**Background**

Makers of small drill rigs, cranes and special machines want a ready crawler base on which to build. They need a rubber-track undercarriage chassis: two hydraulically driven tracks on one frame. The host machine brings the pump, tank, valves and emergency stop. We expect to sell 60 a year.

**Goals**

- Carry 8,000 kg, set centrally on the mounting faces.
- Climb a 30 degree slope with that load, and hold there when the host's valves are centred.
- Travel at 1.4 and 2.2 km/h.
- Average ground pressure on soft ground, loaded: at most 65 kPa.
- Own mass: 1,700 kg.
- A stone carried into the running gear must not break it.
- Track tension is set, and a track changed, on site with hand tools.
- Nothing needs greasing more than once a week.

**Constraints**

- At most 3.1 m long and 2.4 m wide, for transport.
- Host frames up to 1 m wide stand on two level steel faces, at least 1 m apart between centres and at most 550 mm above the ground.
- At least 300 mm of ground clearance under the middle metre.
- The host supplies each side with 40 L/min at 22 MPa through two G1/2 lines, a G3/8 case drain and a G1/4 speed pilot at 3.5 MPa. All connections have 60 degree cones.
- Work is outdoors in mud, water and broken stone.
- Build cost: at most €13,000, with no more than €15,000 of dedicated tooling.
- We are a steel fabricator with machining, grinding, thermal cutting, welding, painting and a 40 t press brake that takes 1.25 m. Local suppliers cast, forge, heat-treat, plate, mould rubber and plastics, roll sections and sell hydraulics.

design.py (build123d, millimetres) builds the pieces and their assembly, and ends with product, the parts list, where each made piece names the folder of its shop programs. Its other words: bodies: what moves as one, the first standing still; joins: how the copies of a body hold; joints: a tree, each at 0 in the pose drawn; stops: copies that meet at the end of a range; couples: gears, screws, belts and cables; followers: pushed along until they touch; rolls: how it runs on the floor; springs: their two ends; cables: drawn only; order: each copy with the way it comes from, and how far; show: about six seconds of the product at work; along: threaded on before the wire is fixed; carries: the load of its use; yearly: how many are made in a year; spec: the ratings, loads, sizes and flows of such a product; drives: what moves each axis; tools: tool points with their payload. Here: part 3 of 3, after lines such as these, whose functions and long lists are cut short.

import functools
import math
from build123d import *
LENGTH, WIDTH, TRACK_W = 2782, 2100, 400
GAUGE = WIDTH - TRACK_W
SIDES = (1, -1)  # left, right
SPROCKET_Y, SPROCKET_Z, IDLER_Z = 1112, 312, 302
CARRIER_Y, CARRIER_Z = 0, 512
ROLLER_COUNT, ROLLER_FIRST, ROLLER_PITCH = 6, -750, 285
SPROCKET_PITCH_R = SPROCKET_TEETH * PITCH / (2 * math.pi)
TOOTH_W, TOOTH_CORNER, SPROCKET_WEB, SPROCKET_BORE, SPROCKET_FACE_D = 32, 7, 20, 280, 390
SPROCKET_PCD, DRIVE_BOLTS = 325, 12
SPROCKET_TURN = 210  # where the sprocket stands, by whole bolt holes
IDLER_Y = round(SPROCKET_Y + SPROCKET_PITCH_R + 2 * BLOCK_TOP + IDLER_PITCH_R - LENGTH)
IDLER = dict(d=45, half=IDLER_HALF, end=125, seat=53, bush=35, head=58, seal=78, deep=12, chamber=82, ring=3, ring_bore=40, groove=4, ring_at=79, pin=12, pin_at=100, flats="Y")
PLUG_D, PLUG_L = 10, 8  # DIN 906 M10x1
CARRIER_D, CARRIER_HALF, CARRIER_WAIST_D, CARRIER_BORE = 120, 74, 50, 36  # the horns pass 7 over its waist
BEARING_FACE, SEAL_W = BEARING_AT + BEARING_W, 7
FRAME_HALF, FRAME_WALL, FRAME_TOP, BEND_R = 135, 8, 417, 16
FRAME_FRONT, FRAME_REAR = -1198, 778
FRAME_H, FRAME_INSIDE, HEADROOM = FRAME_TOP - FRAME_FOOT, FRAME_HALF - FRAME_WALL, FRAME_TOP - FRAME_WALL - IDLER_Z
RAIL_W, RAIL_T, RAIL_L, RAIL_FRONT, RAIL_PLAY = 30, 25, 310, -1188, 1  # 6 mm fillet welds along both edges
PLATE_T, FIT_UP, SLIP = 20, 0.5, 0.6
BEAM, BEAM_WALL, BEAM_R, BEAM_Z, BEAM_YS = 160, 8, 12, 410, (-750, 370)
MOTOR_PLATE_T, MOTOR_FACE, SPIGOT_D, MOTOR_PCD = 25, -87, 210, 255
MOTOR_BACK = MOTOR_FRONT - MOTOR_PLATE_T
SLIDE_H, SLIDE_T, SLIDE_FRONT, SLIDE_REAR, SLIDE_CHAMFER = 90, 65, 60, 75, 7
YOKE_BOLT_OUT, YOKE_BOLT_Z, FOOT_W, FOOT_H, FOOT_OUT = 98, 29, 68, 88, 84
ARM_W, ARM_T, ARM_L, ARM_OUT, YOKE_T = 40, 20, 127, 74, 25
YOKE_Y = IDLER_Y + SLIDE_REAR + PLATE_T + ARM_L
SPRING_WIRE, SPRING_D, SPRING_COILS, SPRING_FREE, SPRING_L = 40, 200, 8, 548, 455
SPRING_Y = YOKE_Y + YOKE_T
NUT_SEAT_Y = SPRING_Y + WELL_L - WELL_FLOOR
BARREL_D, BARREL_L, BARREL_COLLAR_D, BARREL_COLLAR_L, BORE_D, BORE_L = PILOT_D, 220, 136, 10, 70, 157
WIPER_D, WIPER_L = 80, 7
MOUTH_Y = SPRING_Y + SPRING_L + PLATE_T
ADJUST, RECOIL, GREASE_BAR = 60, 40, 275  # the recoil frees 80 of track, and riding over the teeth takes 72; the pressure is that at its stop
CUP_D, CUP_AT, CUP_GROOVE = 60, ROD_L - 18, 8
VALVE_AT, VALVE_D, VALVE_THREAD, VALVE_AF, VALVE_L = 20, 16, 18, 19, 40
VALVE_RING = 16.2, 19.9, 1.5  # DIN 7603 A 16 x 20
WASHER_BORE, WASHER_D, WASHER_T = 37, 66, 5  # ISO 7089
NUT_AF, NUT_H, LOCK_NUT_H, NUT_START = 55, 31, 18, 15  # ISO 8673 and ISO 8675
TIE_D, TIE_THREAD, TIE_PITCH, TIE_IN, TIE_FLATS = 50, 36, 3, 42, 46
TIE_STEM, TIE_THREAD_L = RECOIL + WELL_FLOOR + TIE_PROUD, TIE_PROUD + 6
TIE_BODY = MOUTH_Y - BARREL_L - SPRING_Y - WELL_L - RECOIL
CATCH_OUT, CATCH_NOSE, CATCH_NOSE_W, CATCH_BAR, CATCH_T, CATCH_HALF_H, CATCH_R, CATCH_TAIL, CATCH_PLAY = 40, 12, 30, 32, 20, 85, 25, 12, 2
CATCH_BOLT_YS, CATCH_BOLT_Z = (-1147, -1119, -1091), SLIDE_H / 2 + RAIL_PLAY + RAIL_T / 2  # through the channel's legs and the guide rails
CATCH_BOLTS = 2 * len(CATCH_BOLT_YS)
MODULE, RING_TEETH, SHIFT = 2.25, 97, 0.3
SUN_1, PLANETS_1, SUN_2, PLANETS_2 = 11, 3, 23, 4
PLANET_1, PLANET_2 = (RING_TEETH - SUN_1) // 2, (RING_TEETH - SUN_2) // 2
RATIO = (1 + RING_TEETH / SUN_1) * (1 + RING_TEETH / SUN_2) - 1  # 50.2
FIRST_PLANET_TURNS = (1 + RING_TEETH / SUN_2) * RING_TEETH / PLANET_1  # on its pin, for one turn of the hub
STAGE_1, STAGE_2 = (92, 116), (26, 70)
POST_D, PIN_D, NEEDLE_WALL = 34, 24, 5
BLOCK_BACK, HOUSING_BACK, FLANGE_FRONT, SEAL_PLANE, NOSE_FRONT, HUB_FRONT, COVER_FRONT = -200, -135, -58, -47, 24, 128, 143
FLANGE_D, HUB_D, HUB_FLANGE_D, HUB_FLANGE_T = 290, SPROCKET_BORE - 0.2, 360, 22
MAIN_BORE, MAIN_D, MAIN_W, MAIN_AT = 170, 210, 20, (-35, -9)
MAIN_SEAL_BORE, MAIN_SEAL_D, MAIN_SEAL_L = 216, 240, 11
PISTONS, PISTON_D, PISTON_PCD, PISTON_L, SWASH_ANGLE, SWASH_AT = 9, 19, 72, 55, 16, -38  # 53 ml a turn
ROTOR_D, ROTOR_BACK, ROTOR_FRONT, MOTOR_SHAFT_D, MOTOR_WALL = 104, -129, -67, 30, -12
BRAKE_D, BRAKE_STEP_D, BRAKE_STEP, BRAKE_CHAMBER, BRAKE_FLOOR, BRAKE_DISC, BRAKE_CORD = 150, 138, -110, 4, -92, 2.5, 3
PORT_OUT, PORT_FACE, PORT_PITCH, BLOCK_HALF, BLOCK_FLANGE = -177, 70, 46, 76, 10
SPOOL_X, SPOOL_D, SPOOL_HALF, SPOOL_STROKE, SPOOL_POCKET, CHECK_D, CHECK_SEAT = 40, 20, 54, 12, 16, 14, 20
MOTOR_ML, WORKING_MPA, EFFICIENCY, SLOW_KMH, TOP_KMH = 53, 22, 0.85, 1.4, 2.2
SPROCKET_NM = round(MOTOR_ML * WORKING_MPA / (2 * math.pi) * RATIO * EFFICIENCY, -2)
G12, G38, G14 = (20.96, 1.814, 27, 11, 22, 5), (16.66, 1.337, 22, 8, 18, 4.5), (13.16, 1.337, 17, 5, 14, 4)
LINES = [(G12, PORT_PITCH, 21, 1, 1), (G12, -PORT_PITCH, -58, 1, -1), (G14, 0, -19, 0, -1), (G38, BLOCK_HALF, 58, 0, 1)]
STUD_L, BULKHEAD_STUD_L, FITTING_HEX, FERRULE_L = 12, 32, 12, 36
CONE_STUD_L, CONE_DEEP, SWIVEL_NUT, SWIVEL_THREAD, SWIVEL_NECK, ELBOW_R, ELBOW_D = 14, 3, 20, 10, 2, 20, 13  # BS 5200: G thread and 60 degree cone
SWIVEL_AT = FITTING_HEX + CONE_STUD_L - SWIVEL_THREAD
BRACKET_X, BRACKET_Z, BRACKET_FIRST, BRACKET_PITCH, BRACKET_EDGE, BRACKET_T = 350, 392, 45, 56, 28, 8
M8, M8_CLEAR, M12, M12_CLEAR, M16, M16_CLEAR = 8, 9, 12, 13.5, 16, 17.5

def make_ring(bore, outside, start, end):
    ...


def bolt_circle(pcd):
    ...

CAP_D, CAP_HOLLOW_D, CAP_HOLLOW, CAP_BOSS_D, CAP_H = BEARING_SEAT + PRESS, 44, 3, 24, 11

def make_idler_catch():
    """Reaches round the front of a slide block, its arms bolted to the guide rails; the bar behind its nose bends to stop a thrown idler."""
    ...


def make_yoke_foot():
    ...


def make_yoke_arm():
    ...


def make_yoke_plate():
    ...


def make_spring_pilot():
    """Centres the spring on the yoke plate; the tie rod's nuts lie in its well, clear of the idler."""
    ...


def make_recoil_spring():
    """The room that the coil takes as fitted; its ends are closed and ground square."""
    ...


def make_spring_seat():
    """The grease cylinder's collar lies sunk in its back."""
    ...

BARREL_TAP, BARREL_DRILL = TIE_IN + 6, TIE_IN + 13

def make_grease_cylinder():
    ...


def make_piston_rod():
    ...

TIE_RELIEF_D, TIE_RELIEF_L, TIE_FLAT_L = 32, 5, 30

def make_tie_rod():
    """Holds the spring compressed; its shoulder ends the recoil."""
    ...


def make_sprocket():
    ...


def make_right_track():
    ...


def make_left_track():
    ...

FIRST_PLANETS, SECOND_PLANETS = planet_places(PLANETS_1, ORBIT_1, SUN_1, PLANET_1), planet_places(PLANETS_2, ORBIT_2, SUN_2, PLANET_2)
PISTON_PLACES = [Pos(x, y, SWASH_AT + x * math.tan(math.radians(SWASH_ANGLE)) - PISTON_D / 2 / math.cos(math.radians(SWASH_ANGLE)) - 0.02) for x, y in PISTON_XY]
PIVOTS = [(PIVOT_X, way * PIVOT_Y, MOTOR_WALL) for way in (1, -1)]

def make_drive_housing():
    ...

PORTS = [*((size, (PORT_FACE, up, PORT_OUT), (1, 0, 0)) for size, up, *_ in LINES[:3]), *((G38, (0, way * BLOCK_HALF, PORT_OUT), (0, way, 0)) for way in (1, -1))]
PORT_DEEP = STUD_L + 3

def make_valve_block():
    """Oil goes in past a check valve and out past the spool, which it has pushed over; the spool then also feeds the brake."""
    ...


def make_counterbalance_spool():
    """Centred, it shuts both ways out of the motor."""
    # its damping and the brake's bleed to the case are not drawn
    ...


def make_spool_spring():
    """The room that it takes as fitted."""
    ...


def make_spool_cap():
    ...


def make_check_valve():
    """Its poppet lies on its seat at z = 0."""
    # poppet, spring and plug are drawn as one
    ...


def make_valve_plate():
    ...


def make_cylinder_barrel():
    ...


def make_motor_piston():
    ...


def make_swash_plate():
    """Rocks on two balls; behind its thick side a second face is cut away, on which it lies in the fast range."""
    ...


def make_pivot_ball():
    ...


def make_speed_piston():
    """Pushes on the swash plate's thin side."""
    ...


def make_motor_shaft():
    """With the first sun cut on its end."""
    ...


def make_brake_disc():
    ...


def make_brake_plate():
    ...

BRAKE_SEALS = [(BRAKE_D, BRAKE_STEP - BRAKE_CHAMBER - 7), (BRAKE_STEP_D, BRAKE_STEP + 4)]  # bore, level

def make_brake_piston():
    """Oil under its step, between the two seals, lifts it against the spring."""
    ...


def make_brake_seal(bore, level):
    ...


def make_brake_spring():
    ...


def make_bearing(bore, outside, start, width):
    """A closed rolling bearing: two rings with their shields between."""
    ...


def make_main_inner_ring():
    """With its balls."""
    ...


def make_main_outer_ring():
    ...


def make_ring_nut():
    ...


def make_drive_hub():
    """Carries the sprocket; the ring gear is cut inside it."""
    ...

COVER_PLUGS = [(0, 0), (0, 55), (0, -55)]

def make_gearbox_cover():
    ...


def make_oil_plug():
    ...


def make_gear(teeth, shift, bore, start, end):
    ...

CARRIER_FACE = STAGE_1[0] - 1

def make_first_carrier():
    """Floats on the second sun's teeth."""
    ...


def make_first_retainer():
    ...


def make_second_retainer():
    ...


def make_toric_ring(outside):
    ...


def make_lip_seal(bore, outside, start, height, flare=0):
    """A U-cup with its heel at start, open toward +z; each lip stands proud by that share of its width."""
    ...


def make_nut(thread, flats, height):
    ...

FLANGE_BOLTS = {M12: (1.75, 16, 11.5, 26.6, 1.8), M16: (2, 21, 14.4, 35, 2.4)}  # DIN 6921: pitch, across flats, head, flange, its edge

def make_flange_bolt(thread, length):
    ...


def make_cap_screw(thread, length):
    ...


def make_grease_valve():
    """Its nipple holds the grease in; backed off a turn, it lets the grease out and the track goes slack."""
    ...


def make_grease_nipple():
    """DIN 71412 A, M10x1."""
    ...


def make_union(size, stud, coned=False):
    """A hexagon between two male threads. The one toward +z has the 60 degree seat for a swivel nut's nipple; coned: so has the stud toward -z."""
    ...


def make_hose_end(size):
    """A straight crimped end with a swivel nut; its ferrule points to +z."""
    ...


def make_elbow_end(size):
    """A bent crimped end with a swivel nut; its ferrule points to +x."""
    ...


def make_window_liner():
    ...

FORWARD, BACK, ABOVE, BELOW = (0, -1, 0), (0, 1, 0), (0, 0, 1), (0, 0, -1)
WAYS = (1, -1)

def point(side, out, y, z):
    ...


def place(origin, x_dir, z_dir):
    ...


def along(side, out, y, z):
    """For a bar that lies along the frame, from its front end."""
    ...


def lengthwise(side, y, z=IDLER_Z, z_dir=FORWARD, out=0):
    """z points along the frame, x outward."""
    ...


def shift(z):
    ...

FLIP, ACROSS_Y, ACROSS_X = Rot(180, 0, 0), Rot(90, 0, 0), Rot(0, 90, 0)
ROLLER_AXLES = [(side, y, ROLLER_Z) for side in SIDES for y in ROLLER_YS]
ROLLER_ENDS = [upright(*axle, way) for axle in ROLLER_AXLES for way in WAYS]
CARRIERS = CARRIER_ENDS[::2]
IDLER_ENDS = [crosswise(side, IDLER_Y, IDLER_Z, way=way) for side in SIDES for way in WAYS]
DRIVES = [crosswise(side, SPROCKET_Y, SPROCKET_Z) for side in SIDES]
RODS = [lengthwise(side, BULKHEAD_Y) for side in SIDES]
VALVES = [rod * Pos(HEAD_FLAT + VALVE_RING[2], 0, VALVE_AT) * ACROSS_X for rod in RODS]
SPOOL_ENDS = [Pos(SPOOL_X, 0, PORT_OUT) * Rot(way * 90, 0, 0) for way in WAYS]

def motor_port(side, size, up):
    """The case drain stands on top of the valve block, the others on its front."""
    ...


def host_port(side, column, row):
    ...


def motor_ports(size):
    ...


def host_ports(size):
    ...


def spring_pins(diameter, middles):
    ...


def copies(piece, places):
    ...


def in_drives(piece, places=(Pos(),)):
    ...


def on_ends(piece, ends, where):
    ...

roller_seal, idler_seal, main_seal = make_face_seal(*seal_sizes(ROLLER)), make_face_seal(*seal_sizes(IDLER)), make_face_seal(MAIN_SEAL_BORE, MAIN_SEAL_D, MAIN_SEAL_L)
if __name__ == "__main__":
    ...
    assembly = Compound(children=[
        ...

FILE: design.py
        *on_ends(make_idler_catch(), IDLER_ENDS, shift(FRAME_INSIDE - RAIL_W - CATCH_T)),  # Idler catch
        *copies(make_flange_bolt(M12, 55), [end * Pos(IDLER_Y - y, w * CATCH_BOLT_Z, FRAME_HALF) for end in IDLER_ENDS for y in CATCH_BOLT_YS for w in WAYS]),  # Catch bolt
        *spring_pins(IDLER["pin"], [end * shift(IDLER["pin_at"]) * ACROSS_Y for end in IDLER_ENDS]),  # Idler pin
        *on_ends(make_yoke_foot(), IDLER_ENDS, Pos(-SLIDE_REAR, 0, FOOT_OUT) * Rot(0, -90, 0)),  # Yoke foot
        *copies(make_yoke_arm(), [along(s, w * ARM_OUT, YOKE_Y - ARM_L, IDLER_Z - ARM_T / 2) for s in SIDES for w in WAYS]),  # Yoke arm
        *copies(make_yoke_plate(), [lengthwise(s, SPRING_Y) for s in SIDES]),  # Yoke plate
        *copies(make_spring_pilot(), [lengthwise(s, SPRING_Y, z_dir=BACK) for s in SIDES]),  # Spring pilot
        *copies(make_flange_bolt(M12, 40), [end * Pos(-SLIDE_REAR - PLATE_T, w * YOKE_BOLT_Z, YOKE_BOLT_OUT) * Rot(0, -90, 0) for end in IDLER_ENDS for w in WAYS]),  # Yoke bolt
        *copies(make_recoil_spring(), [lengthwise(s, SPRING_Y + SPRING_L) for s in SIDES]),  # Recoil spring
        *copies(make_spring_seat(), [lengthwise(s, MOUTH_Y) for s in SIDES]),  # Spring seat
        *copies(make_grease_cylinder(), [lengthwise(s, MOUTH_Y) for s in SIDES]),  # Grease cylinder
        *copies(make_lip_seal(BORE_D, WIPER_D, 0, WIPER_L, 0.1), [lengthwise(s, MOUTH_Y - WIPER_L, z_dir=BACK) for s in SIDES]),  # Wiper
        *copies(make_tie_rod(), [lengthwise(s, MOUTH_Y - BARREL_L) for s in SIDES]),  # Tie rod
        *copies(make_ring(WASHER_BORE, WASHER_D, 0, WASHER_T), [lengthwise(s, NUT_SEAT_Y) for s in SIDES]),  # Tie washer
        *copies(make_nut(TIE_THREAD, NUT_AF, NUT_H), [lengthwise(s, NUT_SEAT_Y - WASHER_T) for s in SIDES]),  # Tie nut
        *copies(make_nut(TIE_THREAD, NUT_AF, LOCK_NUT_H), [lengthwise(s, NUT_SEAT_Y - WASHER_T - NUT_H) for s in SIDES]),  # Tie lock nut
        *copies(make_piston_rod(), RODS),  # Piston rod
        *copies(make_lip_seal(CUP_D, BORE_D, CUP_AT, 7, 0.1), RODS),  # Piston seal
        *copies(make_ring(*VALVE_RING[:2], -VALVE_RING[2], 0), VALVES),  # Valve sealing ring
        *copies(make_grease_valve(), VALVES),  # Grease valve
        *copies(make_grease_nipple(), [valve * shift(VALVE_L) for valve in VALVES] + [end * shift(CARRIER_HALF - SEAL_W + CAP_H) for end in CARRIERS]),  # Grease nipple

        *in_drives(make_drive_housing()),  # Drive housing
        *in_drives(make_valve_block()),  # Valve block
        *in_drives(make_counterbalance_spool(), SPOOL_ENDS[:1]),  # Counterbalance spool
        *in_drives(make_spool_spring(), SPOOL_ENDS),  # Spool spring
        *in_drives(make_spool_cap(), SPOOL_ENDS),  # Spool cap
        *in_drives(make_check_valve(), [Pos(CHECK_SEAT, w * PORT_PITCH, PORT_OUT) * ACROSS_X for w in WAYS]),  # Check valve
        *copies(make_oil_plug(), [place(point(s, PORT_OUT, SPROCKET_Y, SPROCKET_Z - BLOCK_HALF), FORWARD, BELOW) for s in SIDES]),  # Drain plug
        *in_drives(make_valve_plate()),  # Valve plate
        *in_drives(make_cylinder_barrel()),  # Cylinder barrel
        *in_drives(make_motor_piston(), PISTON_PLACES),  # Motor piston
        *in_drives(make_swash_plate()),  # Swash plate
        *in_drives(make_pivot_ball(), [Pos(*at) for at in PIVOTS]),  # Pivot ball
        *in_drives(make_speed_piston()),  # Speed piston
        *in_drives(make_motor_shaft()),  # Motor shaft
        *in_drives(make_bearing(20, 42, HOUSING_BACK - 12, 12)),  # Rear motor bearing
        *in_drives(make_bearing(MOTOR_SHAFT_D, 62, MOTOR_WALL, 16)),  # Front motor bearing
        *in_drives(make_lip_seal(MOTOR_SHAFT_D, 47, 6, 7)),  # Motor shaft seal
        *in_drives(make_brake_disc(), [shift(BRAKE_FLOOR - 2 * k * BRAKE_DISC) for k in (0, 1)]),  # Brake disc
        *in_drives(make_brake_plate(), [shift(BRAKE_FLOOR - (2 * k + 1) * BRAKE_DISC) for k in (0, 1)]),  # Brake plate
        *in_drives(make_brake_piston()),  # Brake piston
        *in_drives(make_brake_seal(*BRAKE_SEALS[0])),  # Large brake seal
        *in_drives(make_brake_seal(*BRAKE_SEALS[1])),  # Small brake seal
        *in_drives(make_brake_spring()),  # Brake spring
        *in_drives(make_main_inner_ring(), [shift(z) for z in MAIN_AT]),  # Main bearing inner ring
        *in_drives(make_main_outer_ring(), [shift(z) for z in MAIN_AT]),  # Main bearing outer ring
        *in_drives(make_ring_nut()),  # Bearing nut
        *in_drives(main_seal, [shift(SEAL_PLANE) * FLIP]),  # Hub fixed seal
        *in_drives(main_seal, [shift(SEAL_PLANE)]),  # Hub turning seal
        *in_drives(make_toric_ring(MAIN_SEAL_D), [shift(SEAL_PLANE) * FLIP]),  # Hub fixed toric ring
        *in_drives(make_toric_ring(MAIN_SEAL_D), [shift(SEAL_PLANE)]),  # Hub turning toric ring
        *in_drives(make_drive_hub()),  # Drive hub
        *in_drives(make_gearbox_cover()),  # Gearbox cover
        *in_drives(make_oil_plug(), [Pos(x, y, COVER_FRONT) for x, y in COVER_PLUGS]),  # Gearbox plug
        *in_drives(make_first_carrier()),  # First carrier
        *in_drives(make_gear(PLANET_1, -SHIFT, PIN_D + 2 * NEEDLE_WALL + 0.04, *STAGE_1), FIRST_PLANETS),  # First planet
        *in_drives(make_bearing(PIN_D, PIN_D + 2 * NEEDLE_WALL, CARRIER_FACE, STAGE_1[1] + 1 - CARRIER_FACE), FIRST_PLANETS),  # First needle bearing
        *in_drives(make_first_retainer()),  # First retainer
        *in_drives(make_gear(SUN_2, SHIFT, 24, NOSE_FRONT + 0.5, CARRIER_FACE - 1)),  # Second sun
        *in_drives(make_gear(PLANET_2, -SHIFT, POST_D + 2 * NEEDLE_WALL + 0.04, *STAGE_2), SECOND_PLANETS),  # Second planet
        *in_drives(make_bearing(POST_D, POST_D + 2 * NEEDLE_WALL, NOSE_FRONT, STAGE_2[1] + 1 - NOSE_FRONT), SECOND_PLANETS),  # Second needle bearing
        *in_drives(make_second_retainer()),  # Second retainer
        *in_drives(make_cap_screw(M16, 50), [Pos(x, y, MOTOR_BACK) * FLIP for x, y in bolt_circle(MOTOR_PCD)]),  # Drive bolt
        *copies(make_sprocket(), [drive * Rot(0, 0, s * SPROCKET_TURN) for drive, s in zip(DRIVES, SIDES)]),  # Sprocket
        *in_drives(make_flange_bolt(M16, 40), [Pos(x, y, SPROCKET_WEB / 2) for x, y in bolt_circle(SPROCKET_PCD)]),  # Sprocket bolt

        *copies(make_window_liner(), [lengthwise(s, FRAME_REAR, SPROCKET_Z, BACK, PORT_OUT) for s in SIDES]),  # Window liner
        *copies(make_union(G12, STUD_L), motor_ports(G12)),  # Working adapter
        *copies(make_union(G38, STUD_L), motor_ports(G38)),  # Drain adapter
        *copies(make_union(G14, STUD_L), motor_ports(G14)),  # Pilot adapter
        *on_ends(make_hose_end(G12), motor_ports(G12) + host_ports(G12), shift(SWIVEL_AT)),  # Working hose end
        *on_ends(make_elbow_end(G38), motor_ports(G38), shift(SWIVEL_AT)),  # Drain hose elbow
        *on_ends(make_hose_end(G38), host_ports(G38), shift(SWIVEL_AT)),  # Drain hose end
        *on_ends(make_hose_end(G14), motor_ports(G14) + host_ports(G14), shift(SWIVEL_AT)),  # Pilot hose end
        *copies(make_union(G12, BULKHEAD_STUD_L, coned=True), host_ports(G12)),  # Working port
        *copies(make_union(G38, BULKHEAD_STUD_L, coned=True), host_ports(G38)),  # Drain port
        *copies(make_union(G14, BULKHEAD_STUD_L, coned=True), host_ports(G14)),  # Pilot port
        *on_ends(make_nut(G12[0], G12[2], G12[5]), host_ports(G12), shift(-BRACKET_T) * FLIP),  # Working port nut
        *on_ends(make_nut(G38[0], G38[2], G38[5]), host_ports(G38), shift(-BRACKET_T) * FLIP),  # Drain port nut
        *on_ends(make_nut(G14[0], G14[2], G14[5]), host_ports(G14), shift(-BRACKET_T) * FLIP),  # Pilot port nut

        Pos(GAUGE / 2, 0, 0) * make_left_track(),  # Left track-1
        Pos(-GAUGE / 2, 0, 0) * make_right_track(),  # Right track-1
    ])


# ================================================================ The product

HANDS = ("left", "right")
BLUE, BLACK, GREY = "#587083 paint", "#1c1d1f paint", "#3c3f41 paint"
S235, S355, C45, ALLOY = "mild steel S235", "structural steel S355", "steel C45", "alloy steel 42CrMo4"
TRAVEL_DRIVE = "hydraulic travel drive: two-speed axial piston motor 53/34 ml, 22 MPa, with spring-applied brake and planetary gearbox 50.2:1"
TRACK = "rubber track 400 x 72.5 x 82 with forged core bars and steel cords"  # bars and cords are moulded in and not drawn apart


def of(piece, k, each=1):
    """The copies of a piece that belong to the k-th side, roller or end."""
    return [f"{piece}-{k * each + i + 1}" for i in range(each)]


def one(piece, k):
    return f"{piece}-{k + 1}"


def several(k, pieces):
    return [copy for piece, each in pieces.items() for copy in of(piece, k, each)]


def made(names, material, finish):
    return {name: {"folder": name.lower().replace(" ", "_"), "material": material, "finish": finish} for name in names}


def bought(name, material, finish, grams, *threads):
    return {"bought": name, "material": material, "finish": finish, "grams": grams, **({"threads": list(threads)} if threads else {})}


def thread(male, d, pitch, start, end):
    return {"male": male, "d": d, "pitch": pitch, "from": list(start), "to": list(end)}


def flange_bolt(size, length, grams):
    pitch = FLANGE_BOLTS[size][0]
    return bought(f"hex flange bolt M{size} x {length}, class 10.9, DIN 6921", "steel, class 10.9", "blackened steel", grams, thread(True, size, pitch, (0, 0, -2 * pitch), (0, 0, -length)))


def swivel_end(shape, size, port, grams):
    return bought(f"crimped {shape} hose end with swivel nut {port}, 60 degree cone, BS 5200", "zinc steel", "zinc steel", grams, thread(False, *size[:2], (0, 0, 0), (0, 0, SWIVEL_THREAD)))


def hose_pieces(name, size, port, grams):
    d, pitch, flats, _, _, nut = size
    coned = thread(True, d, pitch, (0, 0, FITTING_HEX), (0, 0, FITTING_HEX + CONE_STUD_L))
    return {f"{name} hose end": swivel_end("straight", size, port, grams),
            f"{name} adapter": bought(f"stud adapter {port} with its soft seal, ISO 1179-2, to {port} with 60 degree cone", "zinc steel", "zinc steel", round(0.55 * grams), thread(True, d, pitch, (0, 0, 0), (0, 0, -STUD_L)), coned),
            f"{name} port": bought(f"bulkhead union {port}, 60 degree cones, BS 5200", "zinc steel", "zinc steel", round(0.8 * grams), thread(True, d, pitch, (0, 0, 0), (0, 0, -BULKHEAD_STUD_L)), coned),
            f"{name} port nut": bought(f"hex lock nut {port}, {flats} across flats, {nut} high", "zinc steel", "zinc steel", round(grams / 13), thread(False, d, pitch, (0, 0, 0), (0, 0, nut)))}


def seal_pieces(name, size, iron_grams, rubber_grams):
    seal = f"metal face seal {size} with NBR toric rings"
    return {**{f"{name} {half} seal": bought(seal, "chilled cast iron", "steel", iron_grams) for half in ("turning", "fixed")}, f"{name} toric ring": bought(seal, "rubber NBR", "black rubber", rubber_grams)}


def drive_part(grams, finish="steel", *threads, material="case-hardening steel 16MnCr5"):
    return bought(TRAVEL_DRIVE, material, finish, grams, *threads)

PIECES = {
    **made(["Left front channel", "Right front channel", "Rear channel", "Doubler", "Diaphragm", "Haunch", "End tie", "Motor rib"], S355, BLUE),
    **made(["Guard band", "Cover tab", "Guard cover", "Access cover", "Port bracket", "Carrier shield"], S235, BLUE),
    **made(["Foot strip", "Top strip", "Guide rail", "Bulkhead", "End plate", "Motor plate", "Carrier lug", "Cross beam", "Beam nose", "Long gusset", "Short gusset"], S355, BLUE),
    **made(["Yoke foot", "Yoke arm", "Yoke plate", "Spring pilot", "Spring seat", "Idler catch"], S355, BLACK),
    **made(["Roller shell", "Carrier shell", "Carrier cap", "Slide block", "Grease cylinder"], C45, BLACK),
    **made(["Sprocket", "Idler wheel"], ALLOY, BLACK),
    **made(["Roller shaft", "Carrier shaft", "Idler shaft", "Tie rod"], ALLOY, "blackened steel"),
    **made(["Roller bush", "Idler bush"], "phosphor bronze", "bronze"),
    **made(["Roller collar"], "ductile iron", BLACK),
    **made(["Piston rod"], C45, "chrome"),
    **made(["Recoil spring"], "alloy steel 42CrMo4", BLACK),
    "Left track": bought(TRACK, "rubber NR", "#505452 rubber", 265000),
    "Right track": bought(TRACK, "rubber NR", "#505452 rubber", 265000),
    "Cover screw": {"bought": "ISO4762 M8x12", "finish": "blackened steel"},
    "Roller bolt": flange_bolt(M16, 50, 127),
    "Drive bolt": {"bought": "ISO4762 M16x50", "finish": "blackened steel"},
    "Sprocket bolt": flange_bolt(M16, 40, 114),
    "Yoke bolt": flange_bolt(M12, 40, 57),
    "Catch bolt": flange_bolt(M12, 55, 68),
    "Tie washer": bought("plain washer 37 x 66 x 5, 300 HV, ISO 7089", "steel", "zinc steel", 92),
    "Tie nut": bought("hex nut M36x3, class 10, ISO 8673", "steel, class 10", "zinc steel", 400, thread(False, TIE_THREAD, TIE_PITCH, (0, 0, 0), (0, 0, NUT_H))),
    "Tie lock nut": bought("thin hex nut M36x3, class 05, ISO 8675", "steel, class 05", "zinc steel", 230, thread(False, TIE_THREAD, TIE_PITCH, (0, 0, 0), (0, 0, LOCK_NUT_H))),
    "Roller pin": bought("slotted spring pin ISO 8752 10 x 60, heavy duty, 70.16 kN", "spring steel", "oiled spring steel", 22),
    "Idler pin": bought("slotted spring pin ISO 8752 12 x 80, heavy duty, 104.1 kN", "spring steel", "oiled spring steel", 44),
    "Oil plug": bought("taper screw plug DIN906 M10x1, steel, hexagon socket 5", S235, "blackened steel", 4, thread(True, PLUG_D, 1, (0, 0, 0), (0, 0, -PLUG_L))),
    **seal_pieces("Roller", "48 x 62 x 20 for a 66 seat", 55, 6), **seal_pieces("Idler", "60 x 74 x 22 for a 78 seat", 75, 8),
    **{f"Carrier bearing {ring} ring": {"bought": "BEARING 6205"} for ring in ("inner", "outer")},  # open, and packed with grease
    "Carrier seal": bought("radial lip seal DIN 3760 A 40 x 52 x 7, NBR", "rubber NBR", "black rubber", 14),  # its lip faces the labyrinth: it shuts dirt out and lets spent grease pass
    "Carrier circlip": bought("circlip DIN 471 for a 25 shaft", "spring steel", "blackened spring steel", 2),
    "Roller O-ring": {"bought": "ORING 31x2.5", "material": "rubber NBR"},
    "Idler O-ring": {"bought": "ORING 40x3", "material": "rubber NBR"},
    "Wiper": bought("rod wiper 70 x 80 x 7, TPU 93 shore A", "TPU", "blue plastic", 8),
    "Piston seal": bought("piston U-cup 70 x 60 x 7, TPU 93 shore A, 400 bar", "TPU", "blue plastic", 7),
    "Grease valve": bought("track adjuster grease valve M16x1.5, 19 across flats, 400 bar", "zinc steel", "zinc steel", 110, thread(True, VALVE_D, 1.5, (0, 0, 0), (0, 0, -VALVE_THREAD)),
                           thread(False, 10, 1, (0, 0, VALVE_L), (0, 0, VALVE_L - 8))),
    "Valve sealing ring": bought("sealing ring DIN 7603 A 16 x 20 x 1.5, copper", "copper", "copper", 1.4),
    "Grease nipple": bought("grease nipple M10x1, DIN 71412 A, straight", "zinc steel", "zinc steel", 6, thread(True, 10, 1, (0, 0, -5.5), (0, 0, 0))),
    "Window liner": bought("oval rubber grommet 172 x 46 for 20 mm plate", "rubber NBR", "black rubber", 55),
    **hose_pieces("Working", G12, "G1/2", 165), **hose_pieces("Drain", G38, "G3/8", 110), **hose_pieces("Pilot", G14, "G1/4", 65),
    "Drain hose elbow": swivel_end("90 degree", G38, "G3/8", 125),
    "Drive housing": drive_part(26000, GREY, *(thread(False, M16, 2, (x, y, MOTOR_FACE), (x, y, FLANGE_FRONT)) for x, y in bolt_circle(MOTOR_PCD)), material="ductile iron"),
    "Valve block": drive_part(9000, GREY, *(thread(False, *size[:2], mouth, Vector(mouth) - Vector(out) * PORT_DEEP) for size, mouth, out in PORTS), material="ductile iron"),
    "Drive hub": drive_part(34000, GREY, *(thread(False, M16, 2, (x, y, -SPROCKET_WEB / 2), (x, y, -SPROCKET_WEB / 2 - HUB_FLANGE_T)) for x, y in bolt_circle(SPROCKET_PCD)), material=ALLOY),
    "Gearbox cover": drive_part(6300, GREY, material="ductile iron"),
    "Gearbox plug": drive_part(30, "zinc steel"),
    "Drain plug": drive_part(30, "zinc steel", thread(True, *G38[:2], (0, 0, 0), (0, 0, -STUD_L))),
    "Valve plate": drive_part(230, "bronze", material="phosphor bronze"),
    "Brake disc": drive_part(130, "copper"),
    "Motor shaft seal": drive_part(12, "black rubber", material="rubber FKM"),
    **{f"Hub {half} toric ring": drive_part(25, "black rubber", material="rubber NBR") for half in ("fixed", "turning")},
    **{f"{size} brake seal": drive_part(4, "black rubber", material="rubber NBR") for size in ("Large", "Small")},
    **{name: drive_part(grams) for name, grams in {
        "Counterbalance spool": 155, "Spool spring": 6, "Spool cap": 45, "Check valve": 80, "Pivot ball": 11,
        "Cylinder barrel": 2700, "Motor piston": 100, "Swash plate": 1950, "Speed piston": 85, "Motor shaft": 1150, "Rear motor bearing": 70, "Front motor bearing": 200, "Brake plate": 115,
        "Brake piston": 1440, "Brake spring": 230, "Main bearing inner ring": 720, "Main bearing outer ring": 510, "Bearing nut": 580, "Hub fixed seal": 450, "Hub turning seal": 450, "First carrier": 2150,
        "First planet": 1150, "First needle bearing": 70, "First retainer": 600, "Second sun": 870, "Second planet": 1300, "Second needle bearing": 170, "Second retainer": 830}.items()},
}
PIECES["Tie rod"]["threads"] = [thread(True, TIE_THREAD, TIE_PITCH, (0, 0, -TIE_RELIEF_L), (0, 0, -TIE_IN)), thread(True, TIE_THREAD, TIE_PITCH, (0, 0, TIE_BODY + TIE_STEM - TIE_THREAD_L), (0, 0, TIE_BODY + TIE_STEM))]
PIECES["Grease cylinder"]["threads"] = [thread(False, TIE_THREAD, TIE_PITCH, (0, 0, BARREL_L), (0, 0, BARREL_L - BARREL_TAP))]

# The parts of one travel drive, by what they turn with, and how many of each it has
DRIVE_FIXED = {"Drive housing": 1, "Valve block": 1, "Counterbalance spool": 1, "Valve plate": 1, "Swash plate": 1, "Speed piston": 1, "Rear motor bearing": 1, "Front motor bearing": 1, "Motor shaft seal": 1,
               "Spool spring": 2, "Spool cap": 2, "Check valve": 2, "Drain plug": 1, "Pivot ball": 2, "Large brake seal": 1, "Small brake seal": 1,
               "Brake plate": 2, "Brake piston": 1, "Brake spring": 1, "Main bearing inner ring": 2, "Bearing nut": 1, "Hub fixed seal": 1, "Hub fixed toric ring": 1,
               "Second needle bearing": PLANETS_2, "Second retainer": 1}
DRIVE_HUB = {"Drive hub": 1, "Gearbox cover": 1, "Gearbox plug": len(COVER_PLUGS), "Main bearing outer ring": 2, "Hub turning seal": 1, "Hub turning toric ring": 1}
DRIVE_ROTOR = {"Motor shaft": 1, "Cylinder barrel": 1, "Brake disc": 2}
DRIVE_CARRIER = {"First carrier": 1, "Second sun": 1, "First needle bearing": PLANETS_1, "First retainer": 1}
DRIVE_LOOSE = {"Motor piston": PISTONS, "First planet": PLANETS_1, "Second planet": PLANETS_2}
YOKE = {"Yoke plate": 1, "Yoke arm": 2, "Yoke foot": 2, "Spring pilot": 1}

BODIES, JOINTS, JOINS, COUPLES, FOLLOWERS, STOPS, SPRINGS, ORDER = {"frame": []}, [], [], [], [], [], [], []
AXLE = [-1, 0, 0]  # a positive turn about it drives backward


def add_body(name, on, members, kind, at, axis, **words):
    BODIES[name] = members
    JOINTS.append({"name": name, "type": kind, "on": on, "moves": name, "at": list(at), "axis": list(axis), **words})


def join(how, piece, others):
    JOINS.extend([piece, other, how] for other in others)


def put(members, way=None, travel=None):
    return {"put": list(members), **({"from": list(way), "travel": travel} if way else {})}


def across(way):
    return [way, 0, 0]


def axle_steps(name, wheel, k, way, plug, plug_way):
    """Builds the k-th roller or idler as far as its bushes and turning seals; way: toward its first end."""
    steps = [put([one(wheel, k)]), put([plug], plug_way, 40)]
    for end, out in ((2 * k, way), (2 * k + 1, -way)):
        toric = one(f"{name} toric ring", 2 * end)
        join("press", one(wheel, k), [one(f"{name} bush", end), toric])
        steps += [put([one(f"{name} bush", end)], across(out), 70), put([one(f"{name} turning seal", end), toric], across(out), 40)]
    return steps


def holder_steps(name, holder, end, out):
    """Seats a fixed seal in its holder, and pushes both onto the shaft."""
    toric = one(f"{name} toric ring", 2 * end + 1)
    join("press", holder, [toric])
    return [{"group": f"{holder} with seal", "steps": [put([holder]), put([one(f"{name} fixed seal", end), toric], across(-out), 30)]}, put([f"@{holder} with seal"], across(out), 90)]


def shaft_steps(name, k, way):
    """The O-rings go on once the shaft has passed the bushes."""
    return [put([one(f"{name} shaft", k)], across(way), 280), *(put([ring], across(out), 70) for ring, out in zip(of(f"{name} O-ring", k, 2), (way, -way)))]


# ---- The weldment: MAG fillet welds, the channels butt-welded. A jig holds each side frame by the drive's seat and the rollers' bolt holes
for k, (hand, side) in enumerate(zip(HANDS, SIDES)):
    front, rear, end, motor, band = f"{hand.title()} front channel-1", *(one(piece, k) for piece in ("Rear channel", "End plate", "Motor plate", "Guard band"))
    strips, rails, doublers, diaphragms, ribs = (of(piece, k, each) for piece, each in (("Foot strip", 2), ("Guide rail", 4), ("Doubler", 2), ("Diaphragm", 2), ("Motor rib", 2)))
    bulkhead, haunch, tie = (one(piece, k) for piece in ("Bulkhead", "Haunch", "End tie"))
    join("weld", front, [rear, *rails, *strips, bulkhead, doublers[0], haunch, *of("Top strip", k, 2)])
    join("weld", rear, [*strips, bulkhead, doublers[1], *diaphragms, tie, end, one("Carrier lug", k)])
    join("weld", doublers[0], [haunch])
    join("weld", doublers[1], diaphragms)
    join("weld", end, [motor, band, *ribs, tie, *strips])
    join("weld", motor, [band, *ribs])
    join("weld", band, of("Cover tab", k, 3))
    ORDER += [{"group": f"{hand} motor housing", "steps": [
                  put([end]), put([motor], BACK, 40), put(ribs, across(side), 40), put([band], across(-side), 150), put(of("Cover tab", k, 3), across(-side), 40)]},
              {"group": f"{hand} side frame", "steps": [
                  put([front]), put([rear], BACK, 40), put(rails, FORWARD, 350), put(doublers, BELOW, 200), put([bulkhead, haunch, *diaphragms], BELOW, 230), put(strips, BELOW, 40), put([tie], BACK, 80),
                  put(of("Top strip", k, 2) + of("Carrier lug", k), ABOVE, 40), put([f"@{hand} motor housing"], BACK, 40)]}]
    for b in range(2):
        beam, channel, nose = one("Cross beam", b), (front, rear)[b], one("Beam nose", 2 * b + k)
        gussets = [one("Short gusset", 2 + k) if b else one("Long gusset", k), one("Short gusset", 4 * b + k)]
        join("weld", beam, [channel, nose, *gussets])
        join("weld", channel, [nose, *gussets])
    join("weld", "Cross beam-2", [one("Port bracket", k)])
ORDER += [put(["@left side frame"]), put(of("Cross beam", 0, 2), across(-1), 40), put(["@right side frame"], across(-1), 40),
          put(of("Beam nose", 0, 4) + of("Long gusset", 0, 2) + of("Short gusset", 0, 6), ABOVE, 130), put(of("Port bracket", 0, 2), BACK, 40)]

# ---- Bottom rollers
for k, (side, y, z) in enumerate(ROLLER_AXLES):
    name, pins, collars = f"{HANDS[SIDES.index(side)]} roller {k % ROLLER_COUNT + 1}", of("Roller pin", k, 2), of("Roller collar", k, 2)
    add_body(name, "frame", several(k, {"Roller shell": 1, "Roller bush": 2, "Roller turning seal": 2, "Oil plug": 1}) + of("Roller toric ring", k, 4)[::2], "hinge", point(side, 0, y, z), AXLE)
    for pin, collar in zip(pins, collars):
        join("press", pin, [one("Roller shaft", k), collar])
    ORDER += [{"group": name, "steps": [
        *axle_steps("Roller", "Roller shell", k, side, one("Oil plug", k), (0, side, 0)), *shaft_steps("Roller", k, side),
        *(step for i, way in enumerate(WAYS) for step in holder_steps("Roller", collars[i], 2 * k + i, side * way)), put(pins, BELOW, 80)]},
        put([f"@{name}"], BELOW, 60), put(of("Roller bolt", k, 4), BELOW, 60)]

for k, (hand, side) in enumerate(zip(HANDS, SIDES)):
    # ---- Carrier roller
    name, pin, nipple = f"{hand} carrier roller", one("Roller pin", len(ROLLER_ENDS) + k), one("Grease nipple", len(VALVES) + k)
    shell, shaft, seal, shield, clip, cap = (one(f"Carrier {piece}", k) for piece in ("shell", "shaft", "seal", "shield", "circlip", "cap"))
    inner_rings, outer_rings = (of(f"Carrier bearing {ring} ring", k, 2) for ring in ("inner", "outer"))
    add_body(name, "frame", [shell, seal, cap, nipple, *outer_rings], "hinge", point(side, 0, CARRIER_Y, CARRIER_Z), AXLE)
    join("press", shell, [seal, cap, *outer_rings])
    join("press", shaft, inner_rings)  # a push fit, 25 h6, between the shoulder and the circlip
    join("press", shaft, [shield])
    join("snap", shaft, [clip])
    join("press", pin, [shaft, one("Carrier lug", k)])
    ORDER += [{"group": name, "steps": [
        put([shell]), *(put(rings, across(side * way), 40) for way, *rings in zip(WAYS, inner_rings, outer_rings)), put([shaft], across(-side), 160), put([clip], across(side), 20),
        put([seal], across(-side), 70), put([shield], across(-side), 70), put([cap], across(side), 20), put([nipple], across(side), 20)]},
        put([f"@{name}"], across(side), 60), put([pin], FORWARD, 80)]

    # ---- Travel drive and sprocket
    drive, centre, hub = DRIVES[k], point(side, 0, SPROCKET_Y, SPROCKET_Z), one("Drive hub", k)
    sprocket, rotor, carrier = f"{hand} sprocket", f"{hand} motor shaft", f"{hand} planet carrier"
    add_body(sprocket, "frame", several(k, {**DRIVE_HUB, "Sprocket": 1, "Sprocket bolt": DRIVE_BOLTS}), "hinge", centre, AXLE)
    add_body(rotor, "frame", several(k, DRIVE_ROTOR), "hinge", centre, AXLE)
    add_body(carrier, "frame", several(k, DRIVE_CARRIER), "hinge", centre, AXLE)
    for stage, on, places, ratio in (("First", carrier, FIRST_PLANETS, FIRST_PLANET_TURNS), ("Second", "frame", SECOND_PLANETS, RING_TEETH / PLANET_2)):
        for i, (planet, where) in enumerate(zip(of(f"{stage} planet", k, len(places)), places)):
            name = f"{hand} {stage.lower()} planet {i + 1}"
            add_body(name, on, [planet], "hinge", (drive * where).position, AXLE)
            COUPLES.append({"follows": name, "drive": sprocket, "ratio": ratio, "between": [planet, hub], "unit": True})
    COUPLES += [{"follows": rotor, "drive": f"{hand} first planet 1", "ratio": -RATIO / FIRST_PLANET_TURNS, "between": [one("Motor shaft", k), of("First planet", k, PLANETS_1)[0]], "unit": True},
                {"follows": carrier, "drive": f"{hand} second planet 1", "ratio": -PLANET_2 / SUN_2, "between": [one("Second sun", k), of("Second planet", k, PLANETS_2)[0]], "unit": True}]
    for i, (piston, where) in enumerate(zip(of("Motor piston", k, PISTONS), PISTON_PLACES)):
        name, slope = f"{hand} piston {i + 1}", math.tan(math.radians(SWASH_ANGLE))
        add_body(name, rotor, [piston], "slide", (drive * where).position, across(side), range=[(way * PISTON_PCD / 2 - where.position.X) * slope for way in (-1, 1)])
        FOLLOWERS.append({"joint": name, "between": [piston, one("Swash plate", k)], "toward": 1})
    ORDER += [put(several(k, {**DRIVE_FIXED, **DRIVE_HUB, **DRIVE_ROTOR, **DRIVE_CARRIER, **DRIVE_LOOSE}), across(side), 400), put(of("Drive bolt", k, DRIVE_BOLTS), across(-side), 200),
              put([one("Sprocket", k)], across(side), 190), put(of("Sprocket bolt", k, DRIVE_BOLTS), across(side), 60)]

    # ---- Idler, yoke and tensioner
    adjuster, recoil, idler, centre = f"{hand} adjuster", f"{hand} recoil", f"{hand} idler", point(side, 0, IDLER_Y, IDLER_Z)
    barrel, rod, tie, plate, pilot, spring, track = *(one(piece, k) for piece in ("Grease cylinder", "Piston rod", "Tie rod", "Yoke plate", "Spring pilot", "Recoil spring")), f"{hand.title()} track-1"
    blocks, pins, arms, feet = (of(piece, k, 2) for piece in ("Slide block", "Idler pin", "Yoke arm", "Yoke foot"))
    torics, plug = of("Idler toric ring", k, 4), one("Oil plug", len(ROLLER_AXLES) + k)
    add_body(adjuster, "frame", several(k, {"Grease cylinder": 1, "Wiper": 1, "Spring seat": 1, "Recoil spring": 1, "Tie rod": 1, "Tie washer": 1, "Tie nut": 1, "Tie lock nut": 1}), "slide", point(side, 0, MOUTH_Y, IDLER_Z), BACK,
             range=[0, ADJUST], holds_by="load")
    add_body(recoil, adjuster, several(k, {**YOKE, "Yoke bolt": 4, "Slide block": 2, "Idler shaft": 1, "Idler pin": 2, "Idler fixed seal": 2, "Idler O-ring": 2}) + torics[1::2], "slide", centre, BACK, range=[0, RECOIL])
    add_body(idler, recoil, several(k, {"Idler wheel": 1, "Idler bush": 2, "Idler turning seal": 2}) + [plug, *torics[::2]], "hinge", centre, AXLE)
    STOPS += [{"joint": adjuster, "at": 0, "between": [one("Idler wheel", k), track]}, {"joint": adjuster, "at": ADJUST, "between": [barrel, rod]},
              {"joint": recoil, "at": 0, "between": [pilot, one("Tie washer", k)]}, {"joint": recoil, "at": RECOIL, "between": [pilot, tie]}]
    SPRINGS.append({"copy": spring, "from": [adjuster, point(side, 0, SPRING_Y + SPRING_L, IDLER_Z)], "to": [recoil, point(side, 0, SPRING_Y, IDLER_Z)]})
    COUPLES += [{"follows": follower, "drive": sprocket, "between": [wheel, one("Sprocket", k)], "belt": track} for follower, wheel in (
        (idler, one("Idler wheel", k)), (f"{hand} carrier roller", one("Carrier shell", k)), *((f"{hand} roller {i + 1}", shell) for i, shell in enumerate(of("Roller shell", k, ROLLER_COUNT))))]
    join("weld", plate, [*arms, pilot])
    join("press", barrel, [one("Wiper", k)])
    for arm, foot, pin, block in zip(arms, feet, pins, blocks):
        join("weld", arm, [foot])
        join("press", pin, [one("Idler shaft", k), block])
    ORDER += [
        {"group": f"{hand} yoke", "steps": [put([plate]), put([pilot], BACK, 30), put(arms, FORWARD, 30), put(feet, FORWARD, 30)]},
        {"group": f"{hand} piston rod", "steps": [put([rod]), put([one("Piston seal", k)], FORWARD, 40)]},
        {"group": f"{hand} tensioner", "steps": [
            put([barrel]), put([one("Wiper", k)], BACK, 20), put([f"@{hand} piston rod"], BACK, 110), put([tie], FORWARD, 50), put([one("Spring seat", k)], FORWARD, 480), put([spring], FORWARD, 480),
            put([f"@{hand} yoke"], FORWARD, 200), *(put([one(piece, k)], FORWARD, 170) for piece in ("Tie washer", "Tie nut", "Tie lock nut"))]},  # the nut is run down in a guarded press
        {"group": f"{hand} idler unit", "steps": [
            *axle_steps("Idler", "Idler wheel", k, side, plug, (side, -1, 0)), *shaft_steps("Idler", k, side), *(step for i, way in enumerate(WAYS) for step in holder_steps("Idler", blocks[i], 2 * k + i, side * way)),
            put(pins, ABOVE, 100), put([f"@{hand} tensioner"], BACK, 200),
            *({"put": of("Yoke bolt", 2 * k + i, 2), "path": [[0, 50, 0], [side * way * 100, 0, 0]]} for i, way in enumerate(WAYS))]},
        put([f"@{hand} idler unit"], FORWARD, 1050), put(of("Idler catch", k, 2), FORWARD, 300),
        *(put(of("Catch bolt", 2 * k + i, CATCH_BOLTS), across(side * way), 90) for i, way in enumerate(WAYS)), *(put([one(piece, k)], across(side), 130) for piece in ("Valve sealing ring", "Grease valve", "Grease nipple")),
        {"put": [track], "in_place": "wound"}]  # the endless track is hooked over the sprocket and levered over the idler, pushed back

    # ---- Hoses and covers. Adapters and unions go in first; each hose is led through the window and its two swivel nuts are tightened, so it never twists
    lines = {"Working": 2, "Drain": 1, "Pilot": 1}
    at_motor, at_bracket = (several(k + far, {"Working hose end": 2, "Pilot hose end": 1}) for far in (0, len(SIDES)))
    ORDER += [put([one("Window liner", k)], FORWARD, 40),
              *({"put": members, "path": [[0, -20, 0], [-side * 120, 0, 0]]} for members in (several(k, {"Working adapter": 2, "Pilot adapter": 1}), at_motor)),
              *({"put": [one(piece, k)], "path": [[0, 0, 15], [-side * 120, 0, 0]]} for piece in ("Drain adapter", "Drain hose elbow")),
              put(several(k, {f"{line} port": n for line, n in lines.items()}), across(side), 50), put(several(k, {f"{line} port nut": n for line, n in lines.items()}), across(-side), 50),
              put([*at_bracket, one("Drain hose end", k)], across(side), 30),
              put([one("Guard cover", k)], across(-side), 30), put(of("Cover screw", k, 3), across(-side), 30), put([one("Access cover", k)], across(side), 30), put(of("Cover screw", 3 + k, 2), across(side), 30)]
    join("snap", one("End plate", k), [one("Window liner", k)])

# There are no electrics. The host machine's valves feed each drive through its four ports:
#   working lines A and B, G1/2, DN12 two-wire hose for 27.5 MPa: 22 MPa, 40 L/min, either way; their pressure lifts the brake, and with both at rest it sets
#   case drain, G3/8, DN10: under 0.3 MPa, from the upper of the drive's two drain ports, so that its case stays full; the lower stays plugged
#   speed pilot, G1/4, DN6: 3.5 MPa on the speed piston tips the swash plate from 53 to 34 ml a turn
FERRULE_END, ELBOW_END = shift(SWIVEL_AT + SWIVEL_NUT + SWIVEL_NECK + FERRULE_L + 1), Pos(ELBOW_R + FERRULE_L + 1, 0, SWIVEL_AT + SWIVEL_NUT + ELBOW_R)
HOSES = [{"d": size[4], "finish": "black rubber", "through": [["frame", list((motor_port(side, size, up) * (ELBOW_END if size == G38 else FERRULE_END)).position), list(FORWARD)],
                                                              ["frame", point(side, PORT_OUT, FRAME_REAR + PLATE_T + 15, SPROCKET_Z + window), list(FORWARD)],
                                                              ["frame", point(side, PORT_OUT, FRAME_REAR - 15, SPROCKET_Z + window), list(FORWARD)],
                                                              ["frame", list((host_port(side, *where) * FERRULE_END).position), across(-side)]]}
         for side in SIDES for size, up, window, *where in LINES]

SHOW_RUN = 1400


def drive_to(distance, kmh):
    turn = -round(math.degrees(distance / SPROCKET_PITCH_R), 1)
    return {"move": {"roll": distance, **{f"{hand} sprocket": turn for hand in HANDS}}, "seconds": round(SHOW_RUN * 0.0036 / kmh, 1)}


PAYLOAD_KG = 8000
product = {
    "name": "Rubber-track undercarriage, 8 t",
    "yearly": 60,
    "pieces": PIECES,
    "bodies": BODIES,
    "joins": JOINS,
    "joints": JOINTS,
    "stops": STOPS,
    "couples": COUPLES,
    "followers": FOLLOWERS,
    "springs": SPRINGS,
    "cables": HOSES,
    # The torque is that of the slow range, as drawn, and the speed that of the fast range, which gives 5100 N m
    "drives": [{"joint": f"{hand} sprocket", "by": [one("Drive housing", k), one("Cylinder barrel", k)], "rated": SPROCKET_NM, "peak": SPROCKET_NM,
                "speed": round(math.degrees(TOP_KMH / 0.0036 / SPROCKET_PITCH_R)), "brake": True} for k, hand in enumerate(HANDS)],
    "tools": [{"on": one("Cross beam", k), "at": [0, y, BEAM_Z + BEAM / 2], "payload_kg": PAYLOAD_KG / 2} for k, y in enumerate(BEAM_YS)],
    "carries": [{"on": of("Cross beam", 0, 2), "newtons": round(9.81 * PAYLOAD_KG)}],
    "rolls": {"along": list(FORWARD), "wheels": []},
    "order": ORDER,
    "show": [drive_to(SHOW_RUN, TOP_KMH), drive_to(0, SLOW_KMH)],
    "spec": {"size": [LENGTH, WIDTH, None], "grams": 1700000, "mates": [[one(f"{line} port", 0), port] for line, port in (("Working", "G1/2"), ("Drain", "G3/8"), ("Pilot", "G1/4"))],
             "loads": [{"joint": "left sprocket", "newton_metres": SPROCKET_NM}, {"in": "Grease cylinder-1", "bar": GREASE_BAR}]},  # the right side bears the same
}
